**Background**

Restaurants and canteens need a free-standing gas range with four open burners, on its own legs, with a shelf below for pots. It stands in a row of work tables. Cooks turn the burners on and off throughout a shift, pots boil over, and staff clean the range every day.

**Goals**

- Take four pots of 270 mm diameter at once. A 120 mm pan must also stand safely on any burner.
- Give at least 4.5 kW (net) per burner, on butane or propane.
- Light any burner at once with one hand and no match, at any time in the shift.
- Pass no gas to a burner unless a flame is there to light it.
- Let the fitter set each flame's air for either gas with the burner in place.
- Let the fitter measure the gas pressure with the panels closed.
- Catch 3 litres of spills, to be emptied from the front.
- Let staff take out grates and burners for cleaning, undoing no more than one screw per burner.

**Constraints**

- Volume: 1,000 a year.
- Space: a 700 mm gap between tables, and 950 mm of depth including the gas connection.
- Cooking surface: 850 mm above the floor, level with the tables, on floors up to 15 mm out of true.
- Mass: 65 kg at most.
- Loads: 300 N on every burner place at once, and 400 N anywhere on the shelf.
- Gas: LPG at 30 mbar from an external regulator, through a male R1/2 thread to ISO 7-1 at the back.
- Duty: all burners at full flame, 8 hours a day.
- Surroundings: steam, grease, salt and detergents.

## Design

**What the kitchen asks of the structure**

The pots add 4 × 300 = 1,200 N and the shelf 400 N. With about 55 kg of range (540 N), the feet carry 2,140 N. On an uneven floor two diagonal feet may take it all: 1,070 N each, or about 1,270 N on one of them if the shelf's load stands beside it. The other hard demands are heat beside the gas controls, and burners that come out daily without disturbing a gas joint.

**Layout and load path**

1. **Burners two by two.** Four 270 mm pots in a row need 1,080 mm, and the gap is 700. A grid of 302 × 304 mm leaves at least 32 mm between pots, in a body 606 wide.

2. **Four tube legs, not sides down to the floor.** Extending both 1 mm sides by 560 mm adds about 6.1 kg. Four legs of 40 × 1.2 mm tube weigh 2.6 kg and leave the shelf open on all sides. The shelf, 185 mm above the floor, ties the legs together.

3. **Four separate grates on a centre rail.** A single grate would be four times the iron to lift. Each grate is 300 mm square and rests on a side and on the rail. Its eight fingers start 48 mm from the centre at the top, so a 120 mm pan has 12 mm of bearing on each.
   - The rail is a 26 × 26 mm channel of 1.5 mm stainless 430. It takes half the pot load and half the grates' weight, about 670 N. As a simple beam: 670 × 608 / 8 / 477 mm³ = 107 MPa, about half of yield when cold. The load test has to be made at full flame, since heat lowers the yield.

4. **An inner wall behind each side.** One 1.5 mm folding supports the grate edge, seats the legs and forms the tray runner. The 11.5 mm air gap behind it shields the outer skin.

**Getting gas to burners that lift out**

5. **The jet stays and the burner leaves.** A burner piped with a union would need a gas joint broken at every cleaning. Here a brass jet holder is fixed to each burner tap, and a slot in the bulkhead keeps it aimed. The burner's hub slides on its nose, and one M6 screw from below holds the burner.

6. **A 1.2 mm jet.** On butane: 1.13 mm² × 49 m/s × 2.46 kg/m³ × 45.7 MJ/kg × 0.94 = 5.9 kW. The same sum for propane gives 5.2 kW. A 1.1 mm jet would give only 4.4 kW on propane.

7. **Burner proportions.** The cap has 80 ports of 3 mm, 565 mm² in all. The 18 mm throat has 0.45 of that area. The air shutter, set 6 mm off the mouth, opens 1.4 times the port area. It screws from shut to 11 mm off, and a nut with wings past its rim is locked by finger from above.

8. **One manifold behind the panel.** Six saddle taps hang under a 30 mm square tube. Half-inch pipe feeds it from the back; with a 16.1 mm bore, the gas moves at about 1 m/s at full load. A test nipple points down at an opening in the panel's underside.

**Lighting without waiting**

9. **Standing pilots, not a spark at each burner.** With a spark alone, the cook must hold the knob in at every lighting while a cold thermocouple warms up. A standing pilot keeps it warm and lights the burner whenever its tap opens. If the pilot dies, the magnet in the burner tap lets go and the gas to the burner is shut off. A 0.20 mm jet passes 5.9 kW × (0.2/1.2)² = 160 W.

10. **One small tap feeds two pilots.** That makes six knobs instead of eight. A piezo button serves each pilot, across a 4 mm gap.

**Keeping spills and heat off the controls**

11. **A bulkhead between burners and taps.** It also ties the front together. The ledge overhangs the knobs, whose ends stay at least 1 mm behind its nose.

12. **A seamless tray.** Inside it measures 466 × 598 × 14.5 mm, about 4.0 litres. Sloping guides lead spills from the walls into it and stop it tipping when drawn out.

**How the pieces are made at 1,000 a year**

- **Sides, fascia, riser, shelf:** stainless 304, 1 to 1.2 mm, laser-cut and folded. Inside radii equal the thickness, and the riser's slots stay clear of its bends.
- **Frame and back cover:** stainless 430, mostly 1.5 mm, laser-cut and folded. Tabs, slots and pin holes locate the main parts for welding.
- **Drip tray:** 304, drawn from one blank, with 20 mm corners.
- **Grates, burners, caps:** grey iron, sand-cast and enamelled. They need draft and walls of about 4 mm. Burners have a core and machined seats; the caps' ports are drilled.
- **Manifold and inlet:** mild steel, sawn, drilled, welded and painted. The inlet nipple's thread is turned.
- **Jet holders, pilot bases and hoods:** turned brass. The pilot tees are drilled from brass bar.
- **Knobs:** moulded phenolic, cored from behind.

**Bought parts**

Taps (those of the burners with flame-failure magnets), thermocouples, jets, igniters, electrodes, seals, unions, clips, fasteners, and M20 bullet feet rated at 2 kN.

**Order of assembly**

1. Press in the clinch nuts, then locate and weld the frame, riser and sides.
2. Weld the stand, press in its feet and bolt it under the body.
3. Assemble the gas train, test it with air and slide it in from the front.
4. Fit jet holders, shutters and jets, then the pilot lines. Aim and lock the hoods while a spanner has room.
5. Add thermocouples, electrodes and earth leads.
6. Fit the welded fascia with its igniters. Its upper screws go in from behind the bulkhead, through the open top.
7. Fit knobs, back cover, burners, caps, grates and tray. Test every joint, flame and safety device.

**Check against the brief**

- **Pots:** met. The pitch is 302 mm or more, and the fingers leave a 96 mm opening.
- **Heat:** 5.9 kW on butane and 5.2 kW on propane by calculation; to be tested.
- **Lighting at once:** to be tested. The pilot flames' length of about 14 mm is an estimate. With the new taps named below, a knob must be held in while the button under it lights the pilot; whether one hand can do both has to be tried.
- **No unlit gas at a burner:** missed while a knob is held in, which opens its magnet valve by hand, and for the time a thermocouple takes to cool after its pilot dies. Otherwise to be tested with the magnets. The pilots have no such guard: if one of a pair is out, it passes 160 W of gas. The burner taps must become a kind that also feeds the pilot from behind the magnet, keeps it lit while the burner is off, and can be pushed in only while the burner's way is shut; the two pilot taps then go, and the manifold, pilot lines and panel change. The cooling time stays, as with any thermocouple, and has to be measured. Whether the buyer allows it is still to be asked; if not, flame sensors with electric valves must replace the thermocouples and magnets.
- **Air setting:** to be tested. The shutter travels 0 to 11 mm and is locked by hand with the burner in place; whether that range suits both gases must be tried.
- **Pressure measurement:** met, from below with the panel on.
- **Spills:** met, 4.0 litres to the brim. The tray can skew and stick if pushed far off centre when nearly out; if a full one does so on trial, the lip of its pull must be narrowed, so that hands push nearer the middle.
- **Cleaning:** met, one screw per burner. A front burner comes out before the one behind it. The burner must be swung a little past the thermocouple leads.
- **Volume:** the processes suit 1,000 a year. Square-cut panel edges need deburring by hand, and power drivers have little room.
- **Space:** met, 606 mm wide in the gap of 700, and 830 deep with the inlet, which leaves 120 of the 950 for the fitting on it.
- **Height and floor:** met, with the 850 mm measured at the middle of the floor's slope. The surface adjusts from 833 to 863 mm, and each foot has 30 mm of travel.
- **Mass:** to be weighed. The estimate is 55 kg, inside the limit but above the 48 kg that I aimed at.
- **Loads:** to be tested. The rail reaches 107 MPa; 400 N at the middle of the shelf's front edge gives about 110 MPa. The grate is estimated at 20 MPa, with a possible small casting void at the root of a corner finger. First castings have to be sawn through there, and the mould's feeding changed if a void shows.
- **Gas connection:** met, R1/2 with 13.7 mm of thread, where ISO 7-1 asks for 13.2.
- **Full-flame duty:** to be tested. The manifold is estimated at 80 to 90 °C, 106 °C at worst, and nitrile seals stand only 100 °C. So the O-rings and the seals under the tap screws are of a gas grade of fluorocarbon rubber (FKM), which stands about 200 °C but costs more.
- **Surroundings:** to be tested. The sides, fascia and riser are 304. The back cover is 430, like the frame that spills run over, and the painted steel inlet stands 40 mm out behind it. Whichever of them rusts must become 304.

For the buyer: the model that follows still has the present taps and pilot lines. The new taps hold up its release, since the present ones can let out unburnt gas.

design.py (build123d, millimetres) builds the pieces and their assembly, and ends with product, the parts list, where each made piece names the folder of its shop programs. Its other words: bodies: what moves as one, the first standing still; joins: how the copies of a body hold; joints: a tree, each at 0 in the pose drawn; stops: copies that meet at the end of a range; cables: drawn only; order: each copy with the way it comes from, and how far; show: about six seconds of the product at work; carries: the load of its use; yearly: how many are made in a year; spec: the ratings, loads, sizes and flows of such a product. Part 1 of 2:

FILE: design.py
"""Four-burner commercial gas range on a stand, for LPG at 30 mbar: four burners of 5.9 kW and four pilots of 160 W."""
from math import atan2, cos, degrees, hypot, radians, tan

from build123d import *


# Body. y counts from the seam between fascia and sides, heights from the body's underside.
WIDTH, DEPTH = 606, 790
BODY_Z, BODY_H = 610, 220
SKIN_T, SHELF_T = 1, 1.2
FRAME_T = 1.5
NOSE, FASCIA = 98, 48  # the ledge and the control panel stand so far before the seam
BODY_L = DEPTH - NOSE
SKIN_X = WIDTH / 2 - SKIN_T
PANEL_H = 161
PANEL_LIP = 10  # panel and ledge are welded on these lips, which stop short of the manifold
LEDGE_FLAT, NOSE_LOW, NOSE_HIGH = 42, 179, 202
RISER_Y, RISER_FRONT, RISER_H, RISER_FLAT = 610, 112, 163, 16
SLOTS, SLOT_PITCH, SLOT_W, SLOT_L = 41, 14, 6, 62
BADGE_L, BADGE_W, BADGE_X, BADGE_Z = 120, 26, 228, 17
MARK_R, MARK_Z, MARK_DEEP = 5, 76, 0.3

# Frame inside the skins
WALL_X, FRAME_END = 289, 640
RAIL_Z, RAIL_W, RAIL_H, RAIL_LIP = 58, 36, 20, 20
BULKHEAD_FLANGE, BULKHEAD_TABS = 54, (100, 180)
TAB_W, TAB_PLAY, PIN_D, PIN_STEP, PIN_Z = 16, 0.2, 4, 20, RAIL_Z - 12  # tabs, slots and holes for the jig's pins place the parts for welding
CENTRE_W, CENTRE_H = 26, 26
RUNNER_X, RUNNER_W, RUNNER_Y = 236, 15, 14
GUIDE_X, GUIDE_LOW, GUIDE_HIGH, GUIDE_FLANGE = 220, -2, 23, 12
STOP_W, STOP_L, STOP_H, STOP_Z = 28, 22, 14, BODY_H - 17
CLEAR, CLINCH_HOLE = 4.5, 5.4  # holes for an M4 screw and for its clinch nut
LEDGE_SCREWS, LEDGE_SCREW_Z = (-240, -80, 80, 240), BODY_H - 10
PANEL_SCREW_X, PANEL_SCREW_Y = 270, -24
BACK_SCREWS = [(x, z) for x in (-293, 293) for z in (25, 190, 355)]
STRAP_SCREW_X, STRAP_Y = 24, 14
EARTH_X, EARTH_Y = 8, 18  # from a column of burners
RING_T, RING_L, RING_BARREL, WASHER_T = 0.75, 11, 3.3, 0.5

# Drip tray
TRAY_T, TRAY_L, TRAY_CORNER, TRAY_BEND = 1, 600, 20, 5
TRAY_W, TRAY_H, TRAY_Z = 2 * RUNNER_X - 4, 15.5, -18.5
PULL_W, PULL_L = 520, 22
PULL_HEM = 6

# Stand
LEG_D = 40
LEG_WALL = 1.2
LEG_X, LEG_Y = 268, (54, 580)
SHELF_Z, SHELF_H, SHELF_EDGE = 185, 32, 27  # the edge is so far from a leg's axis
SHELF_W, SHELF_L = 2 * (LEG_X + SHELF_EDGE), LEG_Y[1] - LEG_Y[0] + 2 * SHELF_EDGE
STIFFENER_W, STIFFENER_H = 80, 24
PLATE_W, PLATE_L, PLATE_T, PLATE_BOLTS, PLATE_HOLE, LEG_NUT_HOLE = 50, 78, 4, (22, 58), 8, 8.7  # M6
# Bought bullet foot
FOOT_OUT, RIM_D, RIM_H = 37, 45, 10
TOE_D, TOE_END_D, TOE_H, TOE_TAPER, TOE_AF, TOE_HEX_H = 28, 24, 40, 28, 22, 16
FOOT_THREAD, FOOT_PITCH, FOOT_L, FOOT_RELIEF, FOOT_RELIEF_D = 20, 2.5, 90, 6, 16  # M20
INSERT_L, INSERT_BORE, INSERT_DEEP = 50, 29, 24
PLUG_D, RIB_H, RIB_PITCH = LEG_D - 2 * LEG_WALL + 0.1, 1, 7  # as they sit in the leg
FOOT_TURN = 360 * (FOOT_OUT + INSERT_DEEP - TOE_H) / FOOT_PITCH
LEG_Z = FOOT_OUT + RIM_H
LEG_L = BODY_Z + SKIN_T - PLATE_T - LEG_Z

# Grates
BURNER_X, BURNER_Y = 151, (153, 457)
GRATE, GRATE_T = 300, 4
BOWL_R, BOWL_OPEN_R, BOWL_DEEP = 120, 92, 16
FINGER_H, FINGER_W, FINGER_IN, FINGER_OUT = 20, 8, 45, (142, 192)  # fingers to the edges, to the corners
SKIRT, SKIRT_H = 272, 9
DRAFT, CAST_R = 2, 2

# Controls
KNOB_Z, KNOB_STEP, IGNITER_Z = 128, 55, 46
KNOB_D, KNOB_H, PILOT_KNOB_D, PILOT_KNOB_H = 62, 45, 38, 28
KNOB_GAP = 4
KNOB_HUB, KNOB_PLAY = 7.5, 0.15
SET_D, SET_L, SET_HOLE, SET_Z, SET_NUT, SET_NUT_T, SET_NUT_AT = 4, 8, 4.3, 4, 7, 2.2, 1.7  # M4 set screw in a DIN 562 nut
TAP_Y = -41  # the taps' front plates

# Bought taps: outlet's thread, tube, its wall, its depth in the tap, outlet's length, housing, its length, magnet unit's length,
# spindle, flat, spindle's length
TAP = dict(d=12, tube=8, wall=1, lap=6, outlet=28, house=26, back=35, magnet=30, spin=8, flat=6.5, out=22)
PILOT_TAP = dict(d=8, tube=4, wall=0.75, lap=4, outlet=22, house=21, back=30, magnet=0, spin=6, flat=4.6, out=18)
TAP_PIPE, TAP_THREAD, TAP_FLAT_L, TAP_PUSH, TAP_TURN = 20, 9, 12, 3, 210
TAP_NECK, SADDLE_W, SADDLE_LIP, SPIGOT_D, SPIGOT_L, SPIGOT_THREAD_L = 18, 20, 6, 10, 27.5, 11  # the inlet, for 30 mm square tube
CORD, GROOVE_W, GROOVE_DEEP, SEAL_T = 2, 2.7, 1.5, 1  # O-ring 10 x 2 in the saddle, bonded seal M6 under the screw
UNION_ON, UNION_OFF = 7, 5  # a union nut on the tap's thread and beyond it
# Bought jets
JET = dict(d=8, deep=6, af=10, hexagon=4.5, nose=2, feed=4, bore=1.2)
PILOT_JET = dict(d=5, deep=4, af=6, hexagon=3, nose=1, feed=2.2, bore=0.2)
IGNITER_D, IGNITER_BEZEL_D, IGNITER_BEZEL_H, IGNITER_DEEP, IGNITER_TAB_L, IGNITER_TAB_X = 18, 26, 3, 67, 7, 5
BUTTON_D, BUTTON_H, BUTTON_TRAVEL = 12.5, 11, 8
# Bought electrode, M8x1
ELECTRODE_UP, ELECTRODE_DOWN, ELECTRODE_TIP, ELECTRODE_BEND, ELECTRODE_PLUG = 30, 25, 12, 6, 9
NUT_AT = 1.5  # the plate for which the nuts of igniter and electrode are drawn
# Bought thermocouple, M8x1 at both ends
PROBE_UP, PROBE_DOWN, PROBE_THREAD_L, PROBE_PLUG_IN, PROBE_PLUG_OUT = 47, 16, 10, 7, 6

# Gas train
MANIFOLD, MANIFOLD_WALL, MANIFOLD_R, MANIFOLD_L = 30, 2, 3, 450
GAS_Y, MANIFOLD_Z = TAP_Y + TAP_PIPE, KNOB_Z + TAP_NECK + MANIFOLD / 2  # manifold and taps' outlets lie in one plane
MANIFOLD_SCREW, TAP_SCREW_HOLE = 12, 6.6  # the first is from the manifold's end
TEST_D, TEST_WALL, TEST_Z, TEST_THREAD, TEST_DEEP, TEST_OPENING = 12, 2.5, 21, 8, 10, 20
TEST_L = KNOB_Z + TAP_NECK + MANIFOLD_WALL + 1 - TEST_Z
INLET_D, INLET_WALL, INLET_OUT, NIPPLE_L = 21.3, 2.6, 40, 80  # half-inch pipe and weld nipple, with room for a wrench behind the thread
INLET_THREAD, INLET_PITCH, INLET_GAUGE, INLET_TAPER = 20.955, 1.814, 8.2, 16  # R1/2 to ISO 7-1: so wide at the gauge plane, 1:16
INLET_TIP, INLET_CHAMFER = INLET_THREAD - INLET_GAUGE / INLET_TAPER, 1.2
INLET_THREAD_L = (INLET_D - INLET_TIP) * INLET_TAPER
INLET_Y = GAS_Y + MANIFOLD / 2 - 4
INLET_L = BODY_L + INLET_OUT - NIPPLE_L - INLET_Y
HOLDER, HOLDER_BACK, HOLDER_SQUARE, HOLDER_THREAD, HOLDER_RELIEF, HOLDER_RELIEF_D = 14, 8, 33, 12, 2, 10.4
HOLDER_FEED, HOLDER_JET_DEEP, HOLDER_SOCKET, HOLDER_LAP, HOLDER_PLAY = 5.6, 8, 8.1, 4, 0.4
HOLDER_DROP = TAP["lap"] + 1.5  # it is lowered so far to come off its tap
VENTURI_Z = 86
JET_TUBE_L = KNOB_Z - TAP["outlet"] + TAP["lap"] - (VENTURI_Z + HOLDER / 2 - HOLDER_LAP)

# Burners, heights from the venturi's axis
MOUTH = 50  # from the tap's outlet to the burner's mouth
IRON = 4
BELL_R, BELL_L, THROAT_R, THROAT_AT, BORE_R, ELBOW_R = 21, 7, 9, 24, 13, 22
HUB_R, HUB_L, HUB_HOLE, SPOKE_W = 10, 6, 13, 6  # the hub in the mouth sits on the jet holder's nose
HOLDER_REACH = MOUTH + HUB_L
HEAD_R, HEAD_HOLE_R, HEAD_LOW, HEAD_RIM, HEAD_TOP, HEAD_STOCK = 60, 24, 67, 84, 104, 2
NECK_Y = (HEAD_R + HEAD_HOLE_R) / 2
SEAT_R, SEAT_DEEP = 56.5, 5
FOOT_Z, FOOT_AT, FOOT_W, FOOT_BOSS_R, FOOT_BOSS_H = RAIL_Z - VENTURI_Z, 18, 48, 7.5, 18
FOOT_T, FOOT_RIB = 7, 6  # the rear foot is a bar; the front one is a rib, thin enough to freeze with the wall
FOOT_SCREW, FOOT_SCREW_HOLE, FOOT_SCREW_DEEP = 6, 7, 10
CAP_H, CAP_RECESS, CAP_SPIGOT, CAP_SPIGOT_W, CAP_PLAY = 8, 3, 3, 7, 0.3
PORT_D, PORTS = 3, ((53, 44), (45, 4), (39, 4), (33, 28))  # rings: radius, count; the fours carry the flame inward
SHUTTER_AF, SHUTTER_T, SHUTTER_GAP = 46, 3, 6
WING_SPAN, WING_W, WING_HUB = 54, 6, 18  # the shutter's lock nut, cut from the same sheet
SHUTTER_BACK = MOUTH - SHUTTER_GAP - 2 * SHUTTER_T - HOLDER_SQUARE  # it opens so much wider than it is set

# Pilots, placed from the middle of their burner
PILOT_AT, PILOT_Z, PILOT_STEP = (-64, -32), 158, 16  # electrode and thermocouple stand a step from the pilot
POST_T, POST_W, POST_LIP, POST_X = 2, 40, 14, -PILOT_STEP / 2
PILOT_D, PILOT_THREAD, PILOT_THREAD_L, PILOT_HEX_H, PILOT_L, PILOT_NUT_H = 14, 10, 14, 7, 12, 3
PILOT_SPIGOT_D, PILOT_RUN_OUT, PILOT_JET_DEEP = 8, 1.5, 5.5
HOOD_Z = 2 * PILOT_NUT_H + 1  # its own lock nut stands a pitch above the base's, so the hood can be locked at any angle
HOOD_H, HOOD_FOOT, HOOD_TOP_D, HOOD_BORE, HOOD_CHAMBER, HOOD_AIR_D, HOOD_AIR_Z = 40, 18, 12, 6, 14, 3, 11
HOOD_PORT_Z = 34  # at the height of the cap, the spark and the thermocouple's tip
# Opposite pairs of ports: diameter, angle, height. The large ones reach thermocouple and burner;
# a small one faces the spark, and the lower ones carry the flame round
HOOD_PORTS = ((3, 0, HOOD_PORT_Z), (1.5, 90, HOOD_PORT_Z), (1.5, 45, HOOD_PORT_Z - 2), (1.5, 135, HOOD_PORT_Z - 2))
HOOD_BORE_L, HOOD_THREAD_L = HOOD_PORT_Z + 2.5, PILOT_THREAD_L - POST_T - HOOD_Z + 1.5
TUBE_D, TUBE_WALL, TUBE_BEND, TUBE_LAP, SOCKET_D = PILOT_TAP["tube"], PILOT_TAP["wall"], 12, 5, 4.1
TEE_D, TEE_L, TEE_BORE, TEE_PORTS = 16, 36, 3, (8, 8 + RAIL_H)
TEE_Z = RAIL_Z - FRAME_T - TUBE_D / 2 + TEE_PORTS[0]  # the front tube lies under the bulkhead, the rear one under the front rail's lip
CLIP_Y, CLIP_T, CLIP_SCREW = (16, BURNER_Y[0] + (RAIL_W + RAIL_LIP) / 2), 1, 10
TUBE_START = TEE_D / 2 - TUBE_LAP
FEED_L = KNOB_Z - PILOT_TAP["outlet"] + PILOT_TAP["lap"] - TEE_Z + TUBE_LAP

UP = (Align.CENTER, Align.CENTER, Align.MIN)
DOWN = (Align.CENTER, Align.CENTER, Align.MAX)
COLUMNS = (-BURNER_X, BURNER_X)
SIDES = (-KNOB_STEP, KNOB_STEP)  # in each pair the left tap feeds the front burner, the right one the rear
TAP_X = [x + side for x in COLUMNS for side in SIDES]
CONTROL_X = [*TAP_X, *COLUMNS]
# Holes in the manifold: diameter, x, and the wall (-1 lower, 1 upper)
MANIFOLD_HOLES = [(d, x, way) for x in CONTROL_X for d, way in ((SPIGOT_D + 0.2, -1), (TAP_SCREW_HOLE, 1))] + [(TEST_D + 0.2, 0, -1)]
# From a burner's mouth to its middle, and from the tee to a pilot: front, rear
REACH = [hypot(side, y - GAS_Y) - MOUTH for side, y in zip(SIDES, BURNER_Y)]
SKEW = [degrees(atan2(side, y - GAS_Y)) for side, y in zip(SIDES, BURNER_Y)]
RUN = [hypot(PILOT_AT[0], y + PILOT_AT[1] - GAS_Y) for y in BURNER_Y]
RUN_SKEW = [degrees(atan2(-PILOT_AT[0], y + PILOT_AT[1] - GAS_Y)) for y in BURNER_Y]
RISE = [PILOT_Z - POST_T - PILOT_L + TUBE_LAP - TEE_Z + port for port in TEE_PORTS]
# The clips on the pilot tubes, in the body: front, rear
CLIPS = [[Pos(x, GAS_Y, TEE_Z - port + TUBE_D / 2) * Rot(0, 0, skew) * Pos(0, (y - GAS_Y) / cos(radians(skew))) * Rot(0, 180, 0)
          for x in COLUMNS] for port, skew, y in zip(TEE_PORTS, RUN_SKEW, CLIP_Y)]
CLIP_HOLES = [[tuple((clip * Pos(CLIP_SCREW, 0)).position)[:2] for clip in row] for row in CLIPS]
# The panel's pointers: place, and the way they point (down: front burner or pilots, up: rear burner)
MARKS = [(x + side, MARK_Z, 90 if side > 0 else -90) for x in COLUMNS for side in (*SIDES, 0)]


def folded(plane, t, *points):
    """The section of a folded sheet, inside radius t. The metal lies to the left of the line of points."""
    near = [Vector(p) for p in points]
    left = [(b - a).normalized().rotate(Axis.Z, 90) for a, b in zip(near, near[1:])]
    turns = list(zip(left[:1] + left, left + left[-1:]))
    far = [p + (a + b) * t / (1 + a.dot(b)) for p, (a, b) in zip(near, turns)]
    with BuildSketch(plane) as section:
        Polygon(*near, *far[::-1], align=None)
        for p, q, (a, b) in list(zip(near, far, turns))[1:-1]:
            outside, inside = (p, q) if a.cross(b).Z > 0 else (q, p)
            fillet(section.vertices().sort_by_distance(outside)[0], 2 * t)
            fillet(section.vertices().sort_by_distance(inside)[0], t)
    return section.sketch


def turned(*points):
    """The half section of a round piece about z, from (radius, z) points; a third number rounds that corner."""
    with BuildSketch(Plane.XZ) as section:
        Polygon(*[p[:2] for p in points], align=None)
        for r, z, radius in (p for p in points if len(p) == 3):
            fillet(section.vertices().sort_by_distance((r, z))[0], radius)
    return section.sketch


def pierced(plane, d, points):
    """Round holes in a plane."""
    with BuildSketch(plane) as holes:
        with Locations(*points):
            Circle(d / 2)
    return holes.sketch


def drilled(d, depth):
    """A blind hole along -z that ends in the drill's point."""
    with BuildPart() as hole:
        revolve(turned((0, 0), (0, -depth - 0.3 * d), (d / 2, -depth), (d / 2, 0)))
    return hole.part


def tube(d, wall, length):
    with BuildPart() as part:
        with BuildSketch():
            Circle(d / 2)
            Circle(d / 2 - wall, mode=Mode.SUBTRACT)
        extrude(amount=length)
    return part.part


def pan(width, length, depth, t, lip):
    """A folded pan with its walls up and a lip turned inward."""
    with BuildPart() as part:
        Box(width - 4 * t, length - 4 * t, t, align=UP)
        for turn, half, along in ((0, width / 2, length - 2 * t - 0.4), (90, length / 2, width)):
            flat = (length if turn == 0 else width) / 2 - 2 * t - 0.3
            end = flat - lip + t if turn else flat - 1.5 * depth  # the short lips leave room for the last two bends
            for plane in (Plane.XZ.rotated((0, 0, turn)), Plane.XZ.rotated((0, 0, turn + 180))):
                extrude(folded(plane, t, (half - 3 * t, 0), (half, 0), (half, 3 * t)), flat, both=True)
                with BuildSketch(plane.rotated((0, 0, 90)).offset(half)):
                    with Locations((0, depth / 2 + t)):
                        Rectangle(along, depth - 2 * t)
                    with Locations((0, depth)):
                        Rectangle(2 * end, 4 * t, mode=Mode.SUBTRACT)
                        with GridLocations(2 * end + t, 0, 2, 1):  # bend reliefs
                            SlotOverall(7 * t, t, rotation=90, mode=Mode.SUBTRACT)
                extrude(amount=-t)
                extrude(folded(plane, t, (half, depth - 3 * t), (half, depth), (half - lip, depth)), end, both=True)
    return part.part


# ---------------------------------------------------------------- skins

def make_right_side():
    t, rear, top = SKIN_T, BODY_L - SKIN_T, BODY_H + RISER_H
    with BuildPart() as side:
        with BuildSketch(Plane.YZ):
            Polygon((2 * t, 2 * t), (rear - 2 * t, 2 * t), (rear - 2 * t, top), (BODY_L - RISER_FLAT, top),
                    (RISER_Y, BODY_H + RISER_FRONT), (RISER_Y, BODY_H - 2 * t), (2 * t, BODY_H - 2 * t), align=None)
            with Locations((RISER_Y - t / 2, BODY_H - 2 * t)):  # bend relief
                SlotOverall(3 * t, t, rotation=90, mode=Mode.SUBTRACT)
        extrude(amount=-t)
        # top, bottom, front and rear flanges
        across = Plane.XZ.offset(-3 * t)
        extrude(folded(across, t, (0, BODY_H - 3 * t), (0, BODY_H), (WALL_X - WIDTH / 2, BODY_H)), 4 * t - RISER_Y)
        extrude(folded(across, t, (-9, 0), (0, 0), (0, 3 * t)), 6 * t - rear)
        level = Plane.XY.offset(4 * t)
        extrude(folded(level, t, (WALL_X + FRAME_T - WIDTH / 2, 0), (0, 0), (0, 3 * t)), BODY_H - 8 * t)
        extrude(folded(level, t, (0, rear - 3 * t), (0, rear), (-20, rear)), top - 8 * t)
        screws = [(x - WIDTH / 2, z) for x, z in BACK_SCREWS if x > 0]
        extrude(pierced(Plane.XZ.offset(-rear), CLINCH_HOLE, screws), t, mode=Mode.SUBTRACT)
    return side.part


def make_left_side():
    return make_right_side().mirror(Plane.YZ)


def make_riser():
    deep, apron = BODY_L - RISER_Y, BODY_H - MANIFOLD_Z - INLET_D / 2
    low, high = Vector(0, 0, RISER_FRONT), Vector(0, deep - RISER_FLAT, RISER_H)
    with BuildPart() as riser:
        section = folded(Plane.YZ, SKIN_T, (deep, RISER_H), (high.Y, high.Z), (low.Y, low.Z), (0, -apron), (2 * STRAP_Y, -apron))
        extrude(section, SKIN_X, both=True)
        with BuildSketch(Plane((low + high) / 2, x_dir=(1, 0, 0), z_dir=Vector(1, 0, 0).cross(high - low))):
            with GridLocations(SLOT_PITCH, 0, SLOTS, 1):
                SlotOverall(SLOT_L, SLOT_W, rotation=90)
        extrude(amount=-SKIN_T, mode=Mode.SUBTRACT)
        with GridLocations(2 * WALL_X + 20, 0, 2, 1):  # the apron fits between the inner sides
            Box(20, deep, 2 * apron, align=DOWN, mode=Mode.SUBTRACT)
        with Locations((0, 0, -FRAME_T / 2)):  # for the centre rail's tab
            Box(TAB_W + TAB_PLAY, 4 * SKIN_T, FRAME_T + TAB_PLAY, mode=Mode.SUBTRACT)
        screws = [(-STRAP_SCREW_X, STRAP_Y), (STRAP_SCREW_X, STRAP_Y)]
        extrude(pierced(Plane.XY.offset(-apron), CLINCH_HOLE, screws), SKIN_T, mode=Mode.SUBTRACT)
    return riser.part


def make_back_cover():
    low, high = SKIN_T, BODY_H + RISER_H - SKIN_T
    with BuildPart() as cover:
        extrude(folded(Plane.YZ, SKIN_T, (-10, low), (0, low), (0, high), (-10, high)), SKIN_X - SKIN_T, both=True)
        extrude(pierced(Plane.XZ, CLEAR, BACK_SCREWS), SKIN_T, mode=Mode.SUBTRACT)
        extrude(pierced(Plane.XZ, 23, [(0, MANIFOLD_Z)]), SKIN_T, mode=Mode.SUBTRACT)
    return cover.part


LEDGE = [(0, BODY_H), (-LEDGE_FLAT, BODY_H), (-NOSE, NOSE_HIGH), (-NOSE, NOSE_LOW), (-FASCIA, PANEL_H)]


def make_ledge():
    with BuildPart() as ledge:
        extrude(folded(Plane.YZ, SKIN_T, (0, LEDGE_SCREW_Z - 8), *LEDGE, (PANEL_LIP - FASCIA, PANEL_H)), SKIN_X, both=True)
        screws = [(x, LEDGE_SCREW_Z) for x in LEDGE_SCREWS]
        extrude(pierced(Plane.XZ, CLINCH_HOLE, screws), SKIN_T, mode=Mode.SUBTRACT)
    return ledge.part


def make_fascia_end():
    with BuildPart() as end:
        with BuildSketch(Plane.YZ) as outline:
            Polygon(*LEDGE, (-FASCIA, 0), (0, 0), align=None)
            fillet([v for v in outline.vertices() if v.X < 0], 2 * SKIN_T)
        extrude(amount=SKIN_T / 2, both=True)
    return end.part

def make_control_panel():
    with BuildPart() as panel:
        extrude(folded(Plane.YZ, SKIN_T, (PANEL_LIP, PANEL_H), (0, PANEL_H), (0, 0), (FASCIA - 3, 0)), SKIN_X, both=True)
        extrude(pierced(Plane.XZ, 20, [(x, KNOB_Z) for x in CONTROL_X]), -SKIN_T, mode=Mode.SUBTRACT)
        extrude(pierced(Plane.XZ, IGNITER_D + 0.3, [(x, IGNITER_Z) for x in TAP_X]), -SKIN_T, mode=Mode.SUBTRACT)
        screws = [(x, FASCIA + PANEL_SCREW_Y) for x in (-PANEL_SCREW_X, PANEL_SCREW_X)]
        extrude(pierced(Plane.XY, CLEAR, screws), SKIN_T, mode=Mode.SUBTRACT)
        extrude(pierced(Plane.XY, TEST_OPENING, [(0, FASCIA + GAS_Y)]), SKIN_T, mode=Mode.SUBTRACT)  # for the gauge's hose
        with BuildSketch(Plane.XZ):  # engraved pointers
            with Locations(*[Location((x, z), angle) for x, z, angle in MARKS]):
                RegularPolygon(MARK_R + 0.3, 3)
                RegularPolygon(MARK_R - 0.3, 3, mode=Mode.SUBTRACT)
        extrude(amount=-MARK_DEEP, mode=Mode.SUBTRACT)
    return panel.part

def make_badge():
    with BuildPart() as badge:
        with BuildSketch():
            SlotOverall(BADGE_L, BADGE_W)
        extrude(amount=SKIN_T)
    return badge.part


# ---------------------------------------------------------------- frame

def make_right_inner_side():  # heat shield, leg seat and tray runner in one
    t, top, floor = FRAME_T, BODY_H - SKIN_T, SKIN_T + FRAME_T
    with BuildPart() as inner:
        section = folded(Plane.XZ.offset(-FRAME_END), t, (SKIN_X - t, top), (WALL_X, top), (WALL_X, floor),
                         (RUNNER_X, floor), (RUNNER_X, TRAY_Z), (RUNNER_X - RUNNER_W, TRAY_Z))
        extrude(section, FRAME_END + FASCIA - 4)
        with BuildSketch(Plane.YZ):  # only a low tongue reaches into the fascia
            Polygon((-FASCIA, 25), (0, 25), (0, BODY_H), (-FASCIA, BODY_H), align=None)
            with Locations(*[(0, z) for z in BULKHEAD_TABS]):
                Rectangle(2 * t, TAB_W + TAB_PLAY)
            with Locations(*[(y, RAIL_Z - t / 2) for y in BURNER_Y]):
                Rectangle(TAB_W + TAB_PLAY, t + TAB_PLAY)
        extrude(amount=WIDTH / 2, mode=Mode.SUBTRACT)
        with BuildSketch():  # the runner's end stops the tray
            Polygon((0, -FASCIA), (RUNNER_X + 3 * t, -FASCIA), (RUNNER_X + 3 * t, RUNNER_Y), (0, RUNNER_Y), align=None)
        extrude(amount=25, both=True, mode=Mode.SUBTRACT)
        with BuildSketch(Plane.XY.offset(SKIN_T)):
            with Locations(*[(LEG_X, y) for y in LEG_Y]):
                with GridLocations(*PLATE_BOLTS, 2, 2):
                    Circle(LEG_NUT_HOLE / 2)
            with Locations((PANEL_SCREW_X, PANEL_SCREW_Y)):
                Circle(CLINCH_HOLE / 2)
        extrude(amount=t, mode=Mode.SUBTRACT)
    return inner.part


def make_left_inner_side():
    return make_right_inner_side().mirror(Plane.YZ)


def make_bulkhead():  # front cross tie; it shields the taps, keys the jet holders and carries the burners' front feet
    t, low = FRAME_T, RAIL_Z - FRAME_T
    with BuildPart() as bulkhead:
        extrude(folded(Plane.YZ, t, (15, BODY_H), (0, BODY_H), (0, low), (BULKHEAD_FLANGE, low)), WALL_X, both=True)
        with Locations(*[(0, t / 2, z) for z in BULKHEAD_TABS]):
            Box(2 * (WALL_X + t), t, TAB_W)
        with Locations((0, 0, BODY_H)):  # for the centre rail
            Box(CENTRE_W + 0.4, 40, 6 * t, mode=Mode.SUBTRACT)
        with BuildSketch(Plane.XZ):  # each slot holds a square jet holder to its aim
            for side, skew in zip(SIDES, map(radians, SKEW)):
                with Locations(*[(x + side - (t / 2 - GAS_Y) * tan(skew), VENTURI_Z - HOLDER_DROP / 2) for x in COLUMNS]):
                    Rectangle(round(HOLDER / cos(skew) + t * abs(tan(skew)) + HOLDER_PLAY, 1), HOLDER + HOLDER_DROP + 1)
        extrude(amount=-t, mode=Mode.SUBTRACT)
        holes = [(26, [(0, MANIFOLD_Z)]),  # inlet pipe; the bead of its nipple's weld passes through
                 (23, [(x, KNOB_Z) for x in TAP_X]),  # magnet units
                 (CLEAR, [(x, LEDGE_SCREW_Z) for x in LEDGE_SCREWS]),
                 (CLINCH_HOLE, [(way * (MANIFOLD_L / 2 + MANIFOLD_SCREW), MANIFOLD_Z) for way in (-1, 1)])]
        for d, points in holes:
            extrude(pierced(Plane.XZ, d, points), -t, mode=Mode.SUBTRACT)
        screws = [*CLIP_HOLES[0], *[(x + EARTH_X, EARTH_Y) for x in COLUMNS]]
        extrude(pierced(Plane.XY.offset(low), CLINCH_HOLE, screws), t, mode=Mode.SUBTRACT)
    return bulkhead.part


def make_centre_rail():  # carries the grates' inner edges
    w, h = CENTRE_W / 2, CENTRE_H
    with BuildPart() as rail:
        extrude(folded(Plane.XZ, FRAME_T, (w, -h), (w, 0), (-w, 0), (-w, -h)), FRAME_T - RISER_Y)
        with Locations((0, RISER_Y - FRAME_T)):
            Box(TAB_W, 2 * SKIN_T, FRAME_T, align=DOWN)
    return rail.part


def make_grate_stop():  # stands between the skirts of a front and a rear grate
    w = STOP_W / 2
    with BuildPart() as stop:
        extrude(folded(Plane.XY, FRAME_T, (-STOP_L, -w), (0, -w), (0, w), (-STOP_L, w)), STOP_H)
    return stop.part


def make_burner_rail():
    t, w, h = FRAME_T, RAIL_W / 2, RAIL_H
    with BuildPart() as rail:
        extrude(folded(Plane.YZ, t, (w + RAIL_LIP, -h), (w, -h), (w, 0), (-w, 0), (-w, -h)), WALL_X, both=True)
        Box(2 * (WALL_X + t), TAB_W, t, align=DOWN)
        extrude(pierced(Plane.XY, FOOT_SCREW_HOLE, [(x, 0) for x in COLUMNS]), -t, mode=Mode.SUBTRACT)
        extrude(pierced(Plane.XY.offset(-h), CLINCH_HOLE, [(x, y - BURNER_Y[0]) for x, y in CLIP_HOLES[1]]), -t, mode=Mode.SUBTRACT)
        pins = [(x + PILOT_AT[0] + POST_X + way * PIN_STEP / 2, PIN_Z - RAIL_Z) for x in COLUMNS for way in (-1, 1)]
        extrude(pierced(Plane.XZ.offset(w), PIN_D, pins), -t, mode=Mode.SUBTRACT)
    return rail.part


def make_pilot_bracket():  # a channel; its origin is the pilot's seat
    t, back, low, w = POST_T, -RAIL_W / 2 - PILOT_AT[1], RAIL_Z - RAIL_H - PILOT_Z, POST_W / 2 + 2 * POST_T
    with BuildPart() as bracket:
        extrude(folded(Plane.YZ.offset(POST_X), t, (back, low), (back, 0), (-PILOT_STEP - 10, 0)), POST_W / 2, both=True)
        lips = folded(Plane((POST_X, 0, low)), t, (w, back - POST_LIP), (w, back), (-w, back), (-w, back - POST_LIP))
        extrude(lips, -low - 4 * t)
        extrude(pierced(Plane.XY, PILOT_THREAD + 0.2, [(0, 0)]), -t, mode=Mode.SUBTRACT)
        extrude(pierced(Plane.XY, 8.3, [(0, -PILOT_STEP), (-PILOT_STEP, 0)]), -t, mode=Mode.SUBTRACT)
        pins = [(POST_X + way * PIN_STEP / 2, PIN_Z - PILOT_Z) for way in (-1, 1)]
        extrude(pierced(Plane.XZ.offset(-back), PIN_D, pins), t, mode=Mode.SUBTRACT)
    return bracket.part


def make_pipe_strap():
    w, foot = INLET_D / 2 + 0.35, STRAP_SCREW_X + 8
    with BuildPart() as strap:
        extrude(folded(Plane.XZ, SKIN_T, (foot, 0), (w, 0), (w, -INLET_D), (-w, -INLET_D), (-w, 0), (-foot, 0)), 8, both=True)
        extrude(pierced(Plane.XY, CLEAR, [(-STRAP_SCREW_X, 0), (STRAP_SCREW_X, 0)]), -SKIN_T, mode=Mode.SUBTRACT)
    return strap.part


def make_tray_guide():  # its slope leads spills from the wall into the tray, its edge keeps the drawn-out tray from tipping
    with BuildPart() as guide:
        section = folded(Plane.XZ, SKIN_T, (GUIDE_X, GUIDE_LOW), (WALL_X, GUIDE_HIGH), (WALL_X, GUIDE_HIGH + GUIDE_FLANGE))
        extrude(section, TRAY_L / 2, both=True)
    return guide.part


def tray_form(inset, top):
    """The tray's outside or, one thickness in, its inside."""
    with BuildPart() as form:
        with BuildSketch(Plane.XY.offset(inset)):
            RectangleRounded(TRAY_W - 2 * inset, TRAY_L - 2 * inset, TRAY_CORNER - inset)
        extrude(amount=top - inset)
        fillet(form.edges().group_by(Axis.Z)[0], TRAY_BEND - inset)
    return form.part


def make_drip_tray():  # drawn in one piece, so it has no seam to leak
    with BuildPart() as tray:
        add(tray_form(0, TRAY_H))
        add(tray_form(TRAY_T, TRAY_H), mode=Mode.SUBTRACT)
    return tray.part


def make_tray_pull():
    t = SKIN_T
    with BuildPart() as pull:
        extrude(folded(Plane.YZ, t, (0, 0), (0, TRAY_H), (-PULL_L, TRAY_H), (-PULL_L, 2 * t)), PULL_W / 2, both=True)
        with BuildSketch(Plane.YZ):  # the lip is hemmed inward, where the fingers hook under it
            with Locations((2 * t - PULL_L, PULL_HEM)):
                SlotOverall(2 * PULL_HEM, 4 * t, rotation=90)
                SlotOverall(2 * (PULL_HEM - t), 2 * t, rotation=90, mode=Mode.SUBTRACT)
                Rectangle(4 * t, PULL_HEM, align=(Align.CENTER, Align.MIN), mode=Mode.SUBTRACT)
        extrude(amount=PULL_W / 2, both=True)
    return pull.part


# ---------------------------------------------------------------- stand

def make_shelf():  # upside down; the legs are welded to its top and to two of its lips
    # Its corners are welded with the legs; they are drawn as they leave the brake
    with BuildPart() as shelf:
        add(pan(SHELF_W, SHELF_L, SHELF_H, SHELF_T, lip=SHELF_EDGE - LEG_D / 2 - 0.1))
        with GridLocations(2 * LEG_X, LEG_Y[1] - LEG_Y[0], 2, 2):
            Cylinder(LEG_D / 2 + 0.1, SHELF_T, align=UP, mode=Mode.SUBTRACT)
    return shelf.part


def make_shelf_stiffener():
    w, h = STIFFENER_W / 2, STIFFENER_H
    with BuildPart() as stiffener:
        section = folded(Plane.YZ, SHELF_T, (w + 16, 0), (w, 0), (w, -h), (-w, -h), (-w, 0), (-w - 16, 0))
        extrude(section, SHELF_W / 2 - 8, both=True)
    return stiffener.part


def make_leg():
    return tube(LEG_D, LEG_WALL, LEG_L)


def make_leg_plate():
    with BuildPart() as plate:
        with BuildSketch():
            RectangleRounded(PLATE_W, PLATE_L, 5)
            Circle(5, mode=Mode.SUBTRACT)  # vents the leg
            with GridLocations(*PLATE_BOLTS, 2, 2):
                Circle(PLATE_HOLE / 2, mode=Mode.SUBTRACT)  # wide, for the stray of two weldments
        extrude(amount=PLATE_T)
    return plate.part


# ---------------------------------------------------------------- castings

def finger(reach):
    """A grate's finger along x, thickest at the parting."""
    top = GRATE_T + FINGER_H
    with BuildPart() as part:
        with BuildSketch(Plane.XZ):
            Polygon((FINGER_IN - 1, 0), (BOWL_OPEN_R + 1, 1 - BOWL_DEEP), (BOWL_R - 2, 0), (reach, 0), (reach - 3, top - 8),
                    (reach - 10, top), (FINGER_IN + 3, top), (FINGER_IN, top - 4), align=None)
        extrude(amount=FINGER_W, both=True)
        with BuildSketch():
            Rectangle(2 * GRATE, FINGER_W)
        extrude(amount=top, both=True, taper=DRAFT, mode=Mode.INTERSECT)
    return part.part


def make_grate():
    def roots(z):
        edges = grate.edges().filter_by_position(Axis.Z, z - 0.1, z + 0.1)
        return edges.filter_by(lambda edge: max(map(abs, edge.center())) < GRATE / 2 - 5)

    with BuildPart() as grate:
        with BuildSketch():
            RectangleRounded(GRATE, GRATE, 4)
        extrude(amount=GRATE_T, taper=DRAFT)
        with BuildSketch():  # the skirt locates it between the rails
            RectangleRounded(SKIRT, SKIRT, 10)
        extrude(amount=-SKIRT_H, taper=DRAFT)
        with BuildSketch():
            RectangleRounded(SKIRT - 10, SKIRT - 10, 5)
        extrude(amount=-SKIRT_H, taper=-DRAFT, mode=Mode.SUBTRACT)
        revolve(turned((0, 0), (0, -BOWL_DEEP - 3), (BOWL_OPEN_R + 3, -BOWL_DEEP - 3), (BOWL_R + 2, 0)))
        revolve(turned((0, GRATE_T), (0, -BOWL_DEEP - 3), (BOWL_OPEN_R + 0.5, -BOWL_DEEP - 3), (BOWL_OPEN_R, -BOWL_DEEP), (BOWL_R, GRATE_T)),
                mode=Mode.SUBTRACT)
        fillet(roots(0), CAST_R)
        for start, reach in zip((0, 45), FINGER_OUT):
            with PolarLocations(0, 4, start):
                add(finger(reach))
        fillet(roots(GRATE_T).filter_by(GeomType.LINE), CAST_R)
    return grate.part


def duct(reach, wall):
    """Bell, throat, mixing tube, elbow and neck: their bore, or their outside with a wall."""
    bell, throat, bore, elbow = BELL_R + wall, THROAT_R + wall, BORE_R + wall, NECK_Y + ELBOW_R
    with BuildPart() as part:
        with BuildSketch():
            Polygon((0, -reach), (bell, -reach), (bell, BELL_L - reach + wall / 2), (throat, THROAT_AT - reach + wall / 2),
                    (bore, -elbow), (0, -elbow), align=None)
        revolve(axis=Axis.Y)
        with BuildSketch(Plane.XZ.offset(elbow)):
            Circle(bore)
        revolve(axis=Axis((0, -elbow, ELBOW_R), (1, 0, 0)), revolution_arc=90)
        with Locations((0, -NECK_Y, ELBOW_R)):
            Cylinder(bore, HEAD_RIM + 6 - ELBOW_R, align=UP)
    return part.part


def burner_casting(reach):
    """A burner's outside as it is cast, parted on x = 0, with stock on the head and the feet."""
    low, stock = FOOT_Z - HEAD_STOCK, HEAD_TOP + HEAD_STOCK
    with BuildPart() as casting:
        add(duct(reach, IRON))
        revolve(turned((0, HEAD_LOW), (HEAD_R, HEAD_RIM), (HEAD_R, stock), (0, stock + 2)))
        with BuildSketch(Plane.YZ):  # keel
            Polygon((-NECK_Y - ELBOW_R, -10), (-6, FOOT_Z + 3), (6, FOOT_Z + 3), (6, FOOT_Z + 10), (-NECK_Y + 10, 30), align=None)
        extrude(amount=3, both=True, taper=DRAFT)
        for y, long, high, wide in ((0, 18, FOOT_T + HEAD_STOCK, FOOT_W), (FOOT_AT - reach, FOOT_RIB, 20, 16)):  # feet
            with BuildSketch(Plane.YZ):
                with Locations((y, low)):
                    RectangleRounded(long, high, 2, align=(Align.CENTER, Align.MIN))
            extrude(amount=wide / 2, both=True, taper=DRAFT)
        revolve(turned((0, FOOT_Z + 1), (FOOT_BOSS_R, FOOT_Z + 1), (FOOT_BOSS_R, FOOT_Z + FOOT_BOSS_H - 1, CAST_R), (0, FOOT_Z + FOOT_BOSS_H)))
    return casting.part


def burner_hollow(reach):
    """What the core leaves open: the duct, the ring channel and the air hole in the middle."""
    inner, outer, slope = HEAD_HOLE_R + IRON, SEAT_R - HEAD_STOCK, (HEAD_RIM - HEAD_LOW) / HEAD_R
    floor, top = HEAD_LOW + IRON + 0.5, HEAD_TOP + 2 * HEAD_STOCK
    with BuildPart() as hollow:
        add(duct(reach, 0))
        with BuildSketch(Plane.XZ.offset(reach)):  # the hub and its two spokes
            Circle(HUB_R)
            Rectangle(SPOKE_W, 2 * (BELL_R + IRON))
        extrude(amount=-HUB_L, taper=DRAFT, mode=Mode.SUBTRACT)
        revolve(turned((inner + 0.5, floor + inner * slope, CAST_R), (outer - 0.5, floor + outer * slope, CAST_R), (outer, top), (inner, top)))
        revolve(turned((0, HEAD_LOW - 2), (HEAD_HOLE_R - 1, HEAD_LOW - 2 + HEAD_HOLE_R * slope), (HEAD_HOLE_R, top), (0, top)))
    return hollow.part


def burner(reach):
    with BuildPart() as part:
        add(burner_casting(reach))
        add(burner_hollow(reach), mode=Mode.SUBTRACT)
        split(bisect_by=Plane.XY.offset(HEAD_TOP), keep=Keep.BOTTOM)
        with BuildSketch(Plane.XY.offset(HEAD_TOP)):  # seat for the cap's spigot
            Circle(SEAT_R)
            Circle(NECK_Y, mode=Mode.SUBTRACT)
        extrude(amount=-SEAT_DEEP, mode=Mode.SUBTRACT)
        split(bisect_by=Plane.XY.offset(FOOT_Z), keep=Keep.TOP)
        with Locations(Pos(0, 0, FOOT_Z) * Rot(180, 0, 0)):  # M6, for the screw that holds it to the rail
            add(drilled(FOOT_SCREW - 1, FOOT_SCREW_DEEP + 3), mode=Mode.SUBTRACT)
            Cylinder(FOOT_SCREW / 2, FOOT_SCREW_DEEP, align=DOWN, mode=Mode.SUBTRACT)
        extrude(pierced(Plane.XZ.offset(reach), HUB_HOLE, [(0, 0)]), -HUB_L, mode=Mode.SUBTRACT)
    return part.part


def make_short_burner():
    return burner(REACH[0])


def make_long_burner():
    return burner(REACH[1])


def cap_section(stock=0):
    """Half the cap's section, with stock on its seat and spigot for the casting."""
    hole, spigot = HEAD_HOLE_R, SEAT_R - CAP_PLAY
    return turned((hole + 0.3, -stock), (hole + IRON, -stock), (hole + IRON + 1, CAP_RECESS, CAST_R),
                  (spigot - CAP_SPIGOT_W - 0.5, CAP_RECESS, CAST_R), (spigot - CAP_SPIGOT_W, -CAP_SPIGOT), (spigot + stock / 2, -CAP_SPIGOT),
                  (spigot + stock, -stock), (HEAD_R - 0.3, -stock), (HEAD_R, CAP_RECESS), (HEAD_R - 0.2, CAP_H - 2), (HEAD_R - 4, CAP_H),
                  (hole + 3, CAP_H), (hole + 0.2, CAP_H - 2), (hole, CAP_RECESS))


def make_burner_cap():
    with BuildPart() as cap:
        revolve(cap_section())
        with BuildSketch():
            for radius, count in PORTS:
                with PolarLocations(radius, count):
                    Circle(PORT_D / 2)
        extrude(amount=CAP_H, both=True, mode=Mode.SUBTRACT)
    return cap.part


def make_air_shutter():  # spins on the jet holder's thread until it shuts the mouth; a nut locks it
    with BuildPart() as shutter:
        with BuildSketch():
            RegularPolygon(SHUTTER_AF / 2, 12, major_radius=False)
            Circle(HOLDER_THREAD / 2, mode=Mode.SUBTRACT)  # M12x1
        extrude(amount=SHUTTER_T)
    return shutter.part


def make_shutter_nut():  # its wings stand out past the shutter's rim, so the fingers lock it where no spanner fits
    with BuildPart() as nut:
        with BuildSketch() as outline:
            Circle(WING_HUB / 2)
            SlotOverall(WING_SPAN, WING_W)
            fillet(outline.vertices().sort_by_distance((0, 0, 0))[:4], SHUTTER_T)
            Circle(HOLDER_THREAD / 2, mode=Mode.SUBTRACT)  # M12x1
        extrude(amount=SHUTTER_T)
    return nut.part


# ---------------------------------------------------------------- gas train

def make_manifold():
    with BuildPart() as manifold:
        with BuildSketch(Plane.YZ):
            RectangleRounded(MANIFOLD, MANIFOLD, MANIFOLD_R)
            RectangleRounded(MANIFOLD - 2 * MANIFOLD_WALL, MANIFOLD - 2 * MANIFOLD_WALL, MANIFOLD_R - MANIFOLD_WALL, mode=Mode.SUBTRACT)
        extrude(amount=MANIFOLD_L / 2, both=True)
        for d, x, way in MANIFOLD_HOLES:
            extrude(pierced(Plane.XY, d, [(x, 0)]), way * MANIFOLD, mode=Mode.SUBTRACT)
        extrude(pierced(Plane.XZ, INLET_D + 0.2, [(0, 0)]), -MANIFOLD, mode=Mode.SUBTRACT)
    return manifold.part


def make_manifold_cap():  # shuts an end of the manifold, and holds it to the bulkhead
    t, half, foot = MANIFOLD_WALL, (MANIFOLD - MANIFOLD_WALL) / 2, -GAS_Y - MANIFOLD_WALL
    with BuildPart() as cap:
        extrude(folded(Plane.XY, t, (t, -half), (t, foot), (MANIFOLD_SCREW + 8, foot)), half, both=True)
        extrude(pierced(Plane.XZ.offset(-foot), CLEAR, [(MANIFOLD_SCREW, 0)]), -t, mode=Mode.SUBTRACT)
    return cap.part


def make_test_boss():  # leads down from the manifold to the panel's underside; M8x1 for the test nipple
    with BuildPart() as boss:
        add(tube(TEST_D, TEST_WALL, TEST_L))
        Cylinder(TEST_THREAD / 2, TEST_DEEP, align=UP, mode=Mode.SUBTRACT)
    return boss.part


def make_inlet_pipe():
    return tube(INLET_D, INLET_WALL, INLET_L)

def make_inlet_nipple():  # R1/2 at its end; it is welded on because the whole pipe is too long for the lathe
    r, bore = INLET_D / 2, INLET_D / 2 - INLET_WALL
    with BuildPart() as nipple:
        revolve(turned((bore, 0), (r, 0), (r, NIPPLE_L - INLET_THREAD_L), (INLET_TIP / 2, NIPPLE_L), (bore, NIPPLE_L)))
        chamfer(nipple.edges().group_by(Axis.Z)[-1].sort_by(SortBy.LENGTH)[-1], INLET_CHAMFER)
    return nipple.part


def make_jet_tube():  # bottoms in the tap's outlet
    return tube(TAP["tube"], TAP["wall"], JET_TUBE_L)

def make_jet_holder():  # a socket for the jet tube, M12x1 for the shutter, M8x1 for the jet
    r, relief = HOLDER_THREAD / 2, HOLDER_RELIEF_D / 2
    with BuildPart() as holder:
        with BuildSketch(Plane.XZ.offset(HOLDER_BACK)):
            Rectangle(HOLDER, HOLDER)
        extrude(amount=-HOLDER_BACK - HOLDER_SQUARE)
        with BuildSketch():  # nose
            Polygon((0, HOLDER_SQUARE), (relief, HOLDER_SQUARE), (relief, HOLDER_SQUARE + HOLDER_RELIEF), (r, HOLDER_SQUARE + HOLDER_RELIEF),
                    (r, HOLDER_REACH - 0.6), (r - 0.6, HOLDER_REACH), (0, HOLDER_REACH), align=None)
        revolve(axis=Axis.Y)
        with Locations((0, 0, HOLDER / 2)):
            add(drilled(HOLDER_SOCKET, HOLDER_LAP), mode=Mode.SUBTRACT)
        with Locations(Pos(0, HOLDER_REACH) * Rot(-90, 0, 0)):
            add([drilled(HOLDER_FEED, HOLDER_REACH), drilled(JET["d"] - 1, HOLDER_JET_DEEP + 3)], mode=Mode.SUBTRACT)
            Cylinder(JET["d"] / 2, HOLDER_JET_DEEP, align=DOWN, mode=Mode.SUBTRACT)
    return holder.part


def make_pilot_feed():
    return tube(TUBE_D, TUBE_WALL, FEED_L)


def make_pilot_tee():
    with BuildPart() as tee:
        Cylinder(TEE_D / 2, TEE_L, align=DOWN)
        add([drilled(SOCKET_D, TUBE_LAP), drilled(TEE_BORE, TEE_PORTS[1] + 2)], mode=Mode.SUBTRACT)
        for port, skew in zip(TEE_PORTS, RUN_SKEW):
            with Locations(Pos(0, 0, -port) * Rot(0, 0, skew) * Pos(0, TEE_D / 2) * Rot(-90, 0, 0)):
                add([drilled(SOCKET_D, TUBE_LAP), drilled(TEE_BORE, TEE_D / 2)], mode=Mode.SUBTRACT)
    return tee.part


def pilot_tube(row):
    """From the tee's socket along y, then up into the pilot. Its origin is on the tee's axis."""
    with BuildPart() as tube:
        with BuildLine():
            FilletPolyline((0, TUBE_START, 0), (0, RUN[row], 0), (0, RUN[row], RISE[row]), radius=TUBE_BEND)
        with BuildSketch(Plane.XZ.offset(-TUBE_START)):
            Circle(TUBE_D / 2)
            Circle(TUBE_D / 2 - TUBE_WALL, mode=Mode.SUBTRACT)
        sweep()
    return tube.part


def make_front_pilot_tube():
    return pilot_tube(0)


def make_rear_pilot_tube():
    return pilot_tube(1)


def make_pilot_base():  # from hexagon bar; M10x1 for its lock nut and the hood, M5 for the jet
    r, top, feed, seat = PILOT_THREAD / 2, PILOT_THREAD_L, TEE_BORE / 2, TUBE_LAP - PILOT_L
    spigot, jet = PILOT_SPIGOT_D / 2, top - PILOT_JET_DEEP
    with BuildPart() as base:
        with BuildSketch():
            RegularPolygon(PILOT_D / 2, 6, major_radius=False)
        extrude(amount=-PILOT_HEX_H)
        revolve(turned((0, -PILOT_L), (spigot, -PILOT_L), (spigot, 0), (r, 0), (r, top - 0.7), (r - 0.7, top), (0, top)))
        revolve(turned((0, -PILOT_L), (SOCKET_D / 2, -PILOT_L), (SOCKET_D / 2, seat), (feed, seat), (feed, jet - 2.4), (2.1, jet - 2), (2.1, jet),
                       (2.5, jet), (2.5, top), (0, top)), mode=Mode.SUBTRACT)
    return base.part


def make_pilot_hood():  # a pin in its air holes turns it until they point at the thermocouple's place, and a nut locks it there
    r, top = PILOT_THREAD / 2, HOOD_TOP_D / 2
    with BuildPart() as hood:
        revolve(turned((r, 0), (PILOT_D / 2, 0), (PILOT_D / 2, HOOD_FOOT - 2), (top, HOOD_FOOT), (top, HOOD_H), (0, HOOD_H),
                       (0, HOOD_THREAD_L), (r, HOOD_THREAD_L)))
        with Locations(Rot(180, 0, 0)):  # the chamber round the jet, and the mixing tube
            add([drilled(PILOT_THREAD - 1, HOOD_CHAMBER), drilled(HOOD_BORE, HOOD_BORE_L)], mode=Mode.SUBTRACT)
        extrude(pierced(Plane.YZ, HOOD_AIR_D, [(0, HOOD_AIR_Z)]), PILOT_D, both=True, mode=Mode.SUBTRACT)
        for d, angle, z in HOOD_PORTS:
            extrude(pierced(Plane.YZ.rotated((0, 0, angle)), d, [(0, z)]), PILOT_D, both=True, mode=Mode.SUBTRACT)
    return hood.part


# ---------------------------------------------------------------- knobs

def grip(r, h, skirt, blade):
    """A round skirt that sweeps up into a blade along x, thickest in its middle."""
    bow = 3 * r
    with BuildPart() as part:
        revolve(turned((0, 0), (r, 0), (0.97 * r, skirt), (0.85 * r, h), (0, h)))
        for way in (-1, 1):
            with BuildSketch(Plane.YZ):
                with BuildLine():
                    root, rim = (way * (blade + h / 40), 0.65 * h), (way * (r + 0.5), skirt)
                    Polyline(rim, (way * (r + 0.5), 0), (-way * bow, 0), (-way * bow, h), (way * blade, h), root)
                    TangentArc(root, rim, tangent=(way / 14, -1))
                make_face()
            revolve(axis=Axis((0, -way * bow, 0), (0, 0, 1)), mode=Mode.INTERSECT)
    return part.part


def moulded_knob(d, h, tap):
    """Its origin is the middle of the skirt's rim; the spindle's end stands on the floor of its bore."""
    r, spin, skirt, wall = d / 2, tap["spin"] / 2, 0.33 * h, 3
    hub, flat, floor = spin + KNOB_HUB, tap["flat"] - spin, tap["out"] - (TAP_Y + FASCIA + KNOB_GAP)
    with BuildPart() as part:
        add(grip(r, h, skirt, 0.26 * r))
        fillet(part.edges().group_by(Axis.Z)[-1], r / 20)
        revolve(turned((hub, 0), (r - wall, 0), (r - wall - 0.5, skirt - wall - 1), (hub + 0.3, skirt - wall)), mode=Mode.SUBTRACT)
        with BuildSketch(Plane.XY.offset(floor)):  # D bore: its flat turns the spindle
            Circle(spin + KNOB_PLAY / 2)
            with Locations((0, flat + KNOB_PLAY / 2)):
                Rectangle(d, d, align=(Align.CENTER, Align.MIN), mode=Mode.SUBTRACT)
        extrude(amount=-floor, taper=-0.6, mode=Mode.SUBTRACT)
        with BuildSketch(Plane.XY.offset(SET_Z + SET_NUT / 2)):  # slot for the set screw's nut
            with Locations((spin + SET_NUT_AT + SET_NUT_T, 0)):
                Rectangle(SET_NUT_T + KNOB_PLAY, SET_NUT + KNOB_PLAY, align=(Align.MAX, Align.CENTER))
        extrude(amount=-SET_Z - SET_NUT / 2, taper=-0.6, mode=Mode.SUBTRACT)
        with BuildSketch(Plane.XY.offset(skirt - wall - 1)):  # pockets core out the blade
            with GridLocations(hub + 0.5 + 0.8 * r, 0, 2, 1):
                SlotOverall(0.8 * r - hub - 0.5, 0.2 * r)
            Circle(flat - 0.1)
        extrude(amount=h - skirt, taper=1, mode=Mode.SUBTRACT)
        with BuildSketch(Plane.XY.offset(h)):  # engraved pointer
            with Locations((-0.58 * r, 0)):
                SlotOverall(0.35 * r, 1.6)
        extrude(amount=-0.6, mode=Mode.SUBTRACT)
    return part.part


def knob(d, h, tap):
    with BuildPart() as part:
        add(moulded_knob(d, h, tap))
        with Locations(Pos(d / 2, 0, SET_Z) * Rot(0, 90, 0)):  # the set screw goes in from below
            add(drilled(SET_HOLE, (d - tap["spin"]) / 2 + 1), mode=Mode.SUBTRACT)
    return part.part


def make_burner_knob():
    return knob(KNOB_D, KNOB_H, TAP)


def make_pilot_knob():
    return knob(PILOT_KNOB_D, PILOT_KNOB_H, PILOT_TAP)


# ---------------------------------------------------------------- bought parts

def make_foot_insert():  # its ribs give to the bore of the leg
    plug, rim = PLUG_D / 2 - RIB_H, RIM_D / 2
    with BuildPart() as insert:
        revolve(turned((INSERT_BORE / 2, 0), (rim - 5, 0), (rim, 4), (rim, RIM_H - 1.5), (rim - 1.5, RIM_H), (plug, RIM_H),
                       (plug, INSERT_L), (FOOT_THREAD / 2, INSERT_L), (FOOT_THREAD / 2, INSERT_DEEP), (INSERT_BORE / 2, INSERT_DEEP)))
        for z in range(RIM_H + 2, INSERT_L - RIB_PITCH, RIB_PITCH):
            revolve(turned((plug, z), (PLUG_D / 2, z), (PLUG_D / 2, z + 2), (plug, z + 5)))
    return insert.part


def make_foot():
    stem, relief = FOOT_THREAD / 2, FOOT_RELIEF_D / 2
    with BuildPart() as foot:
        revolve(turned((0, 0), (TOE_END_D / 2 - 3, 0), (TOE_END_D / 2, 3), (TOE_D / 2, TOE_TAPER), (TOE_D / 2, TOE_H), (relief, TOE_H),
                       (relief, TOE_H + FOOT_RELIEF), (stem, TOE_H + FOOT_RELIEF), (stem, FOOT_L - 2), (stem - 2, FOOT_L), (0, FOOT_L)))
        with BuildSketch():  # spanner flats
            Circle(TOE_D)
            RegularPolygon(TOE_AF / 2, 6, major_radius=False, mode=Mode.SUBTRACT)
        extrude(amount=TOE_HEX_H, mode=Mode.SUBTRACT)
    return foot.part
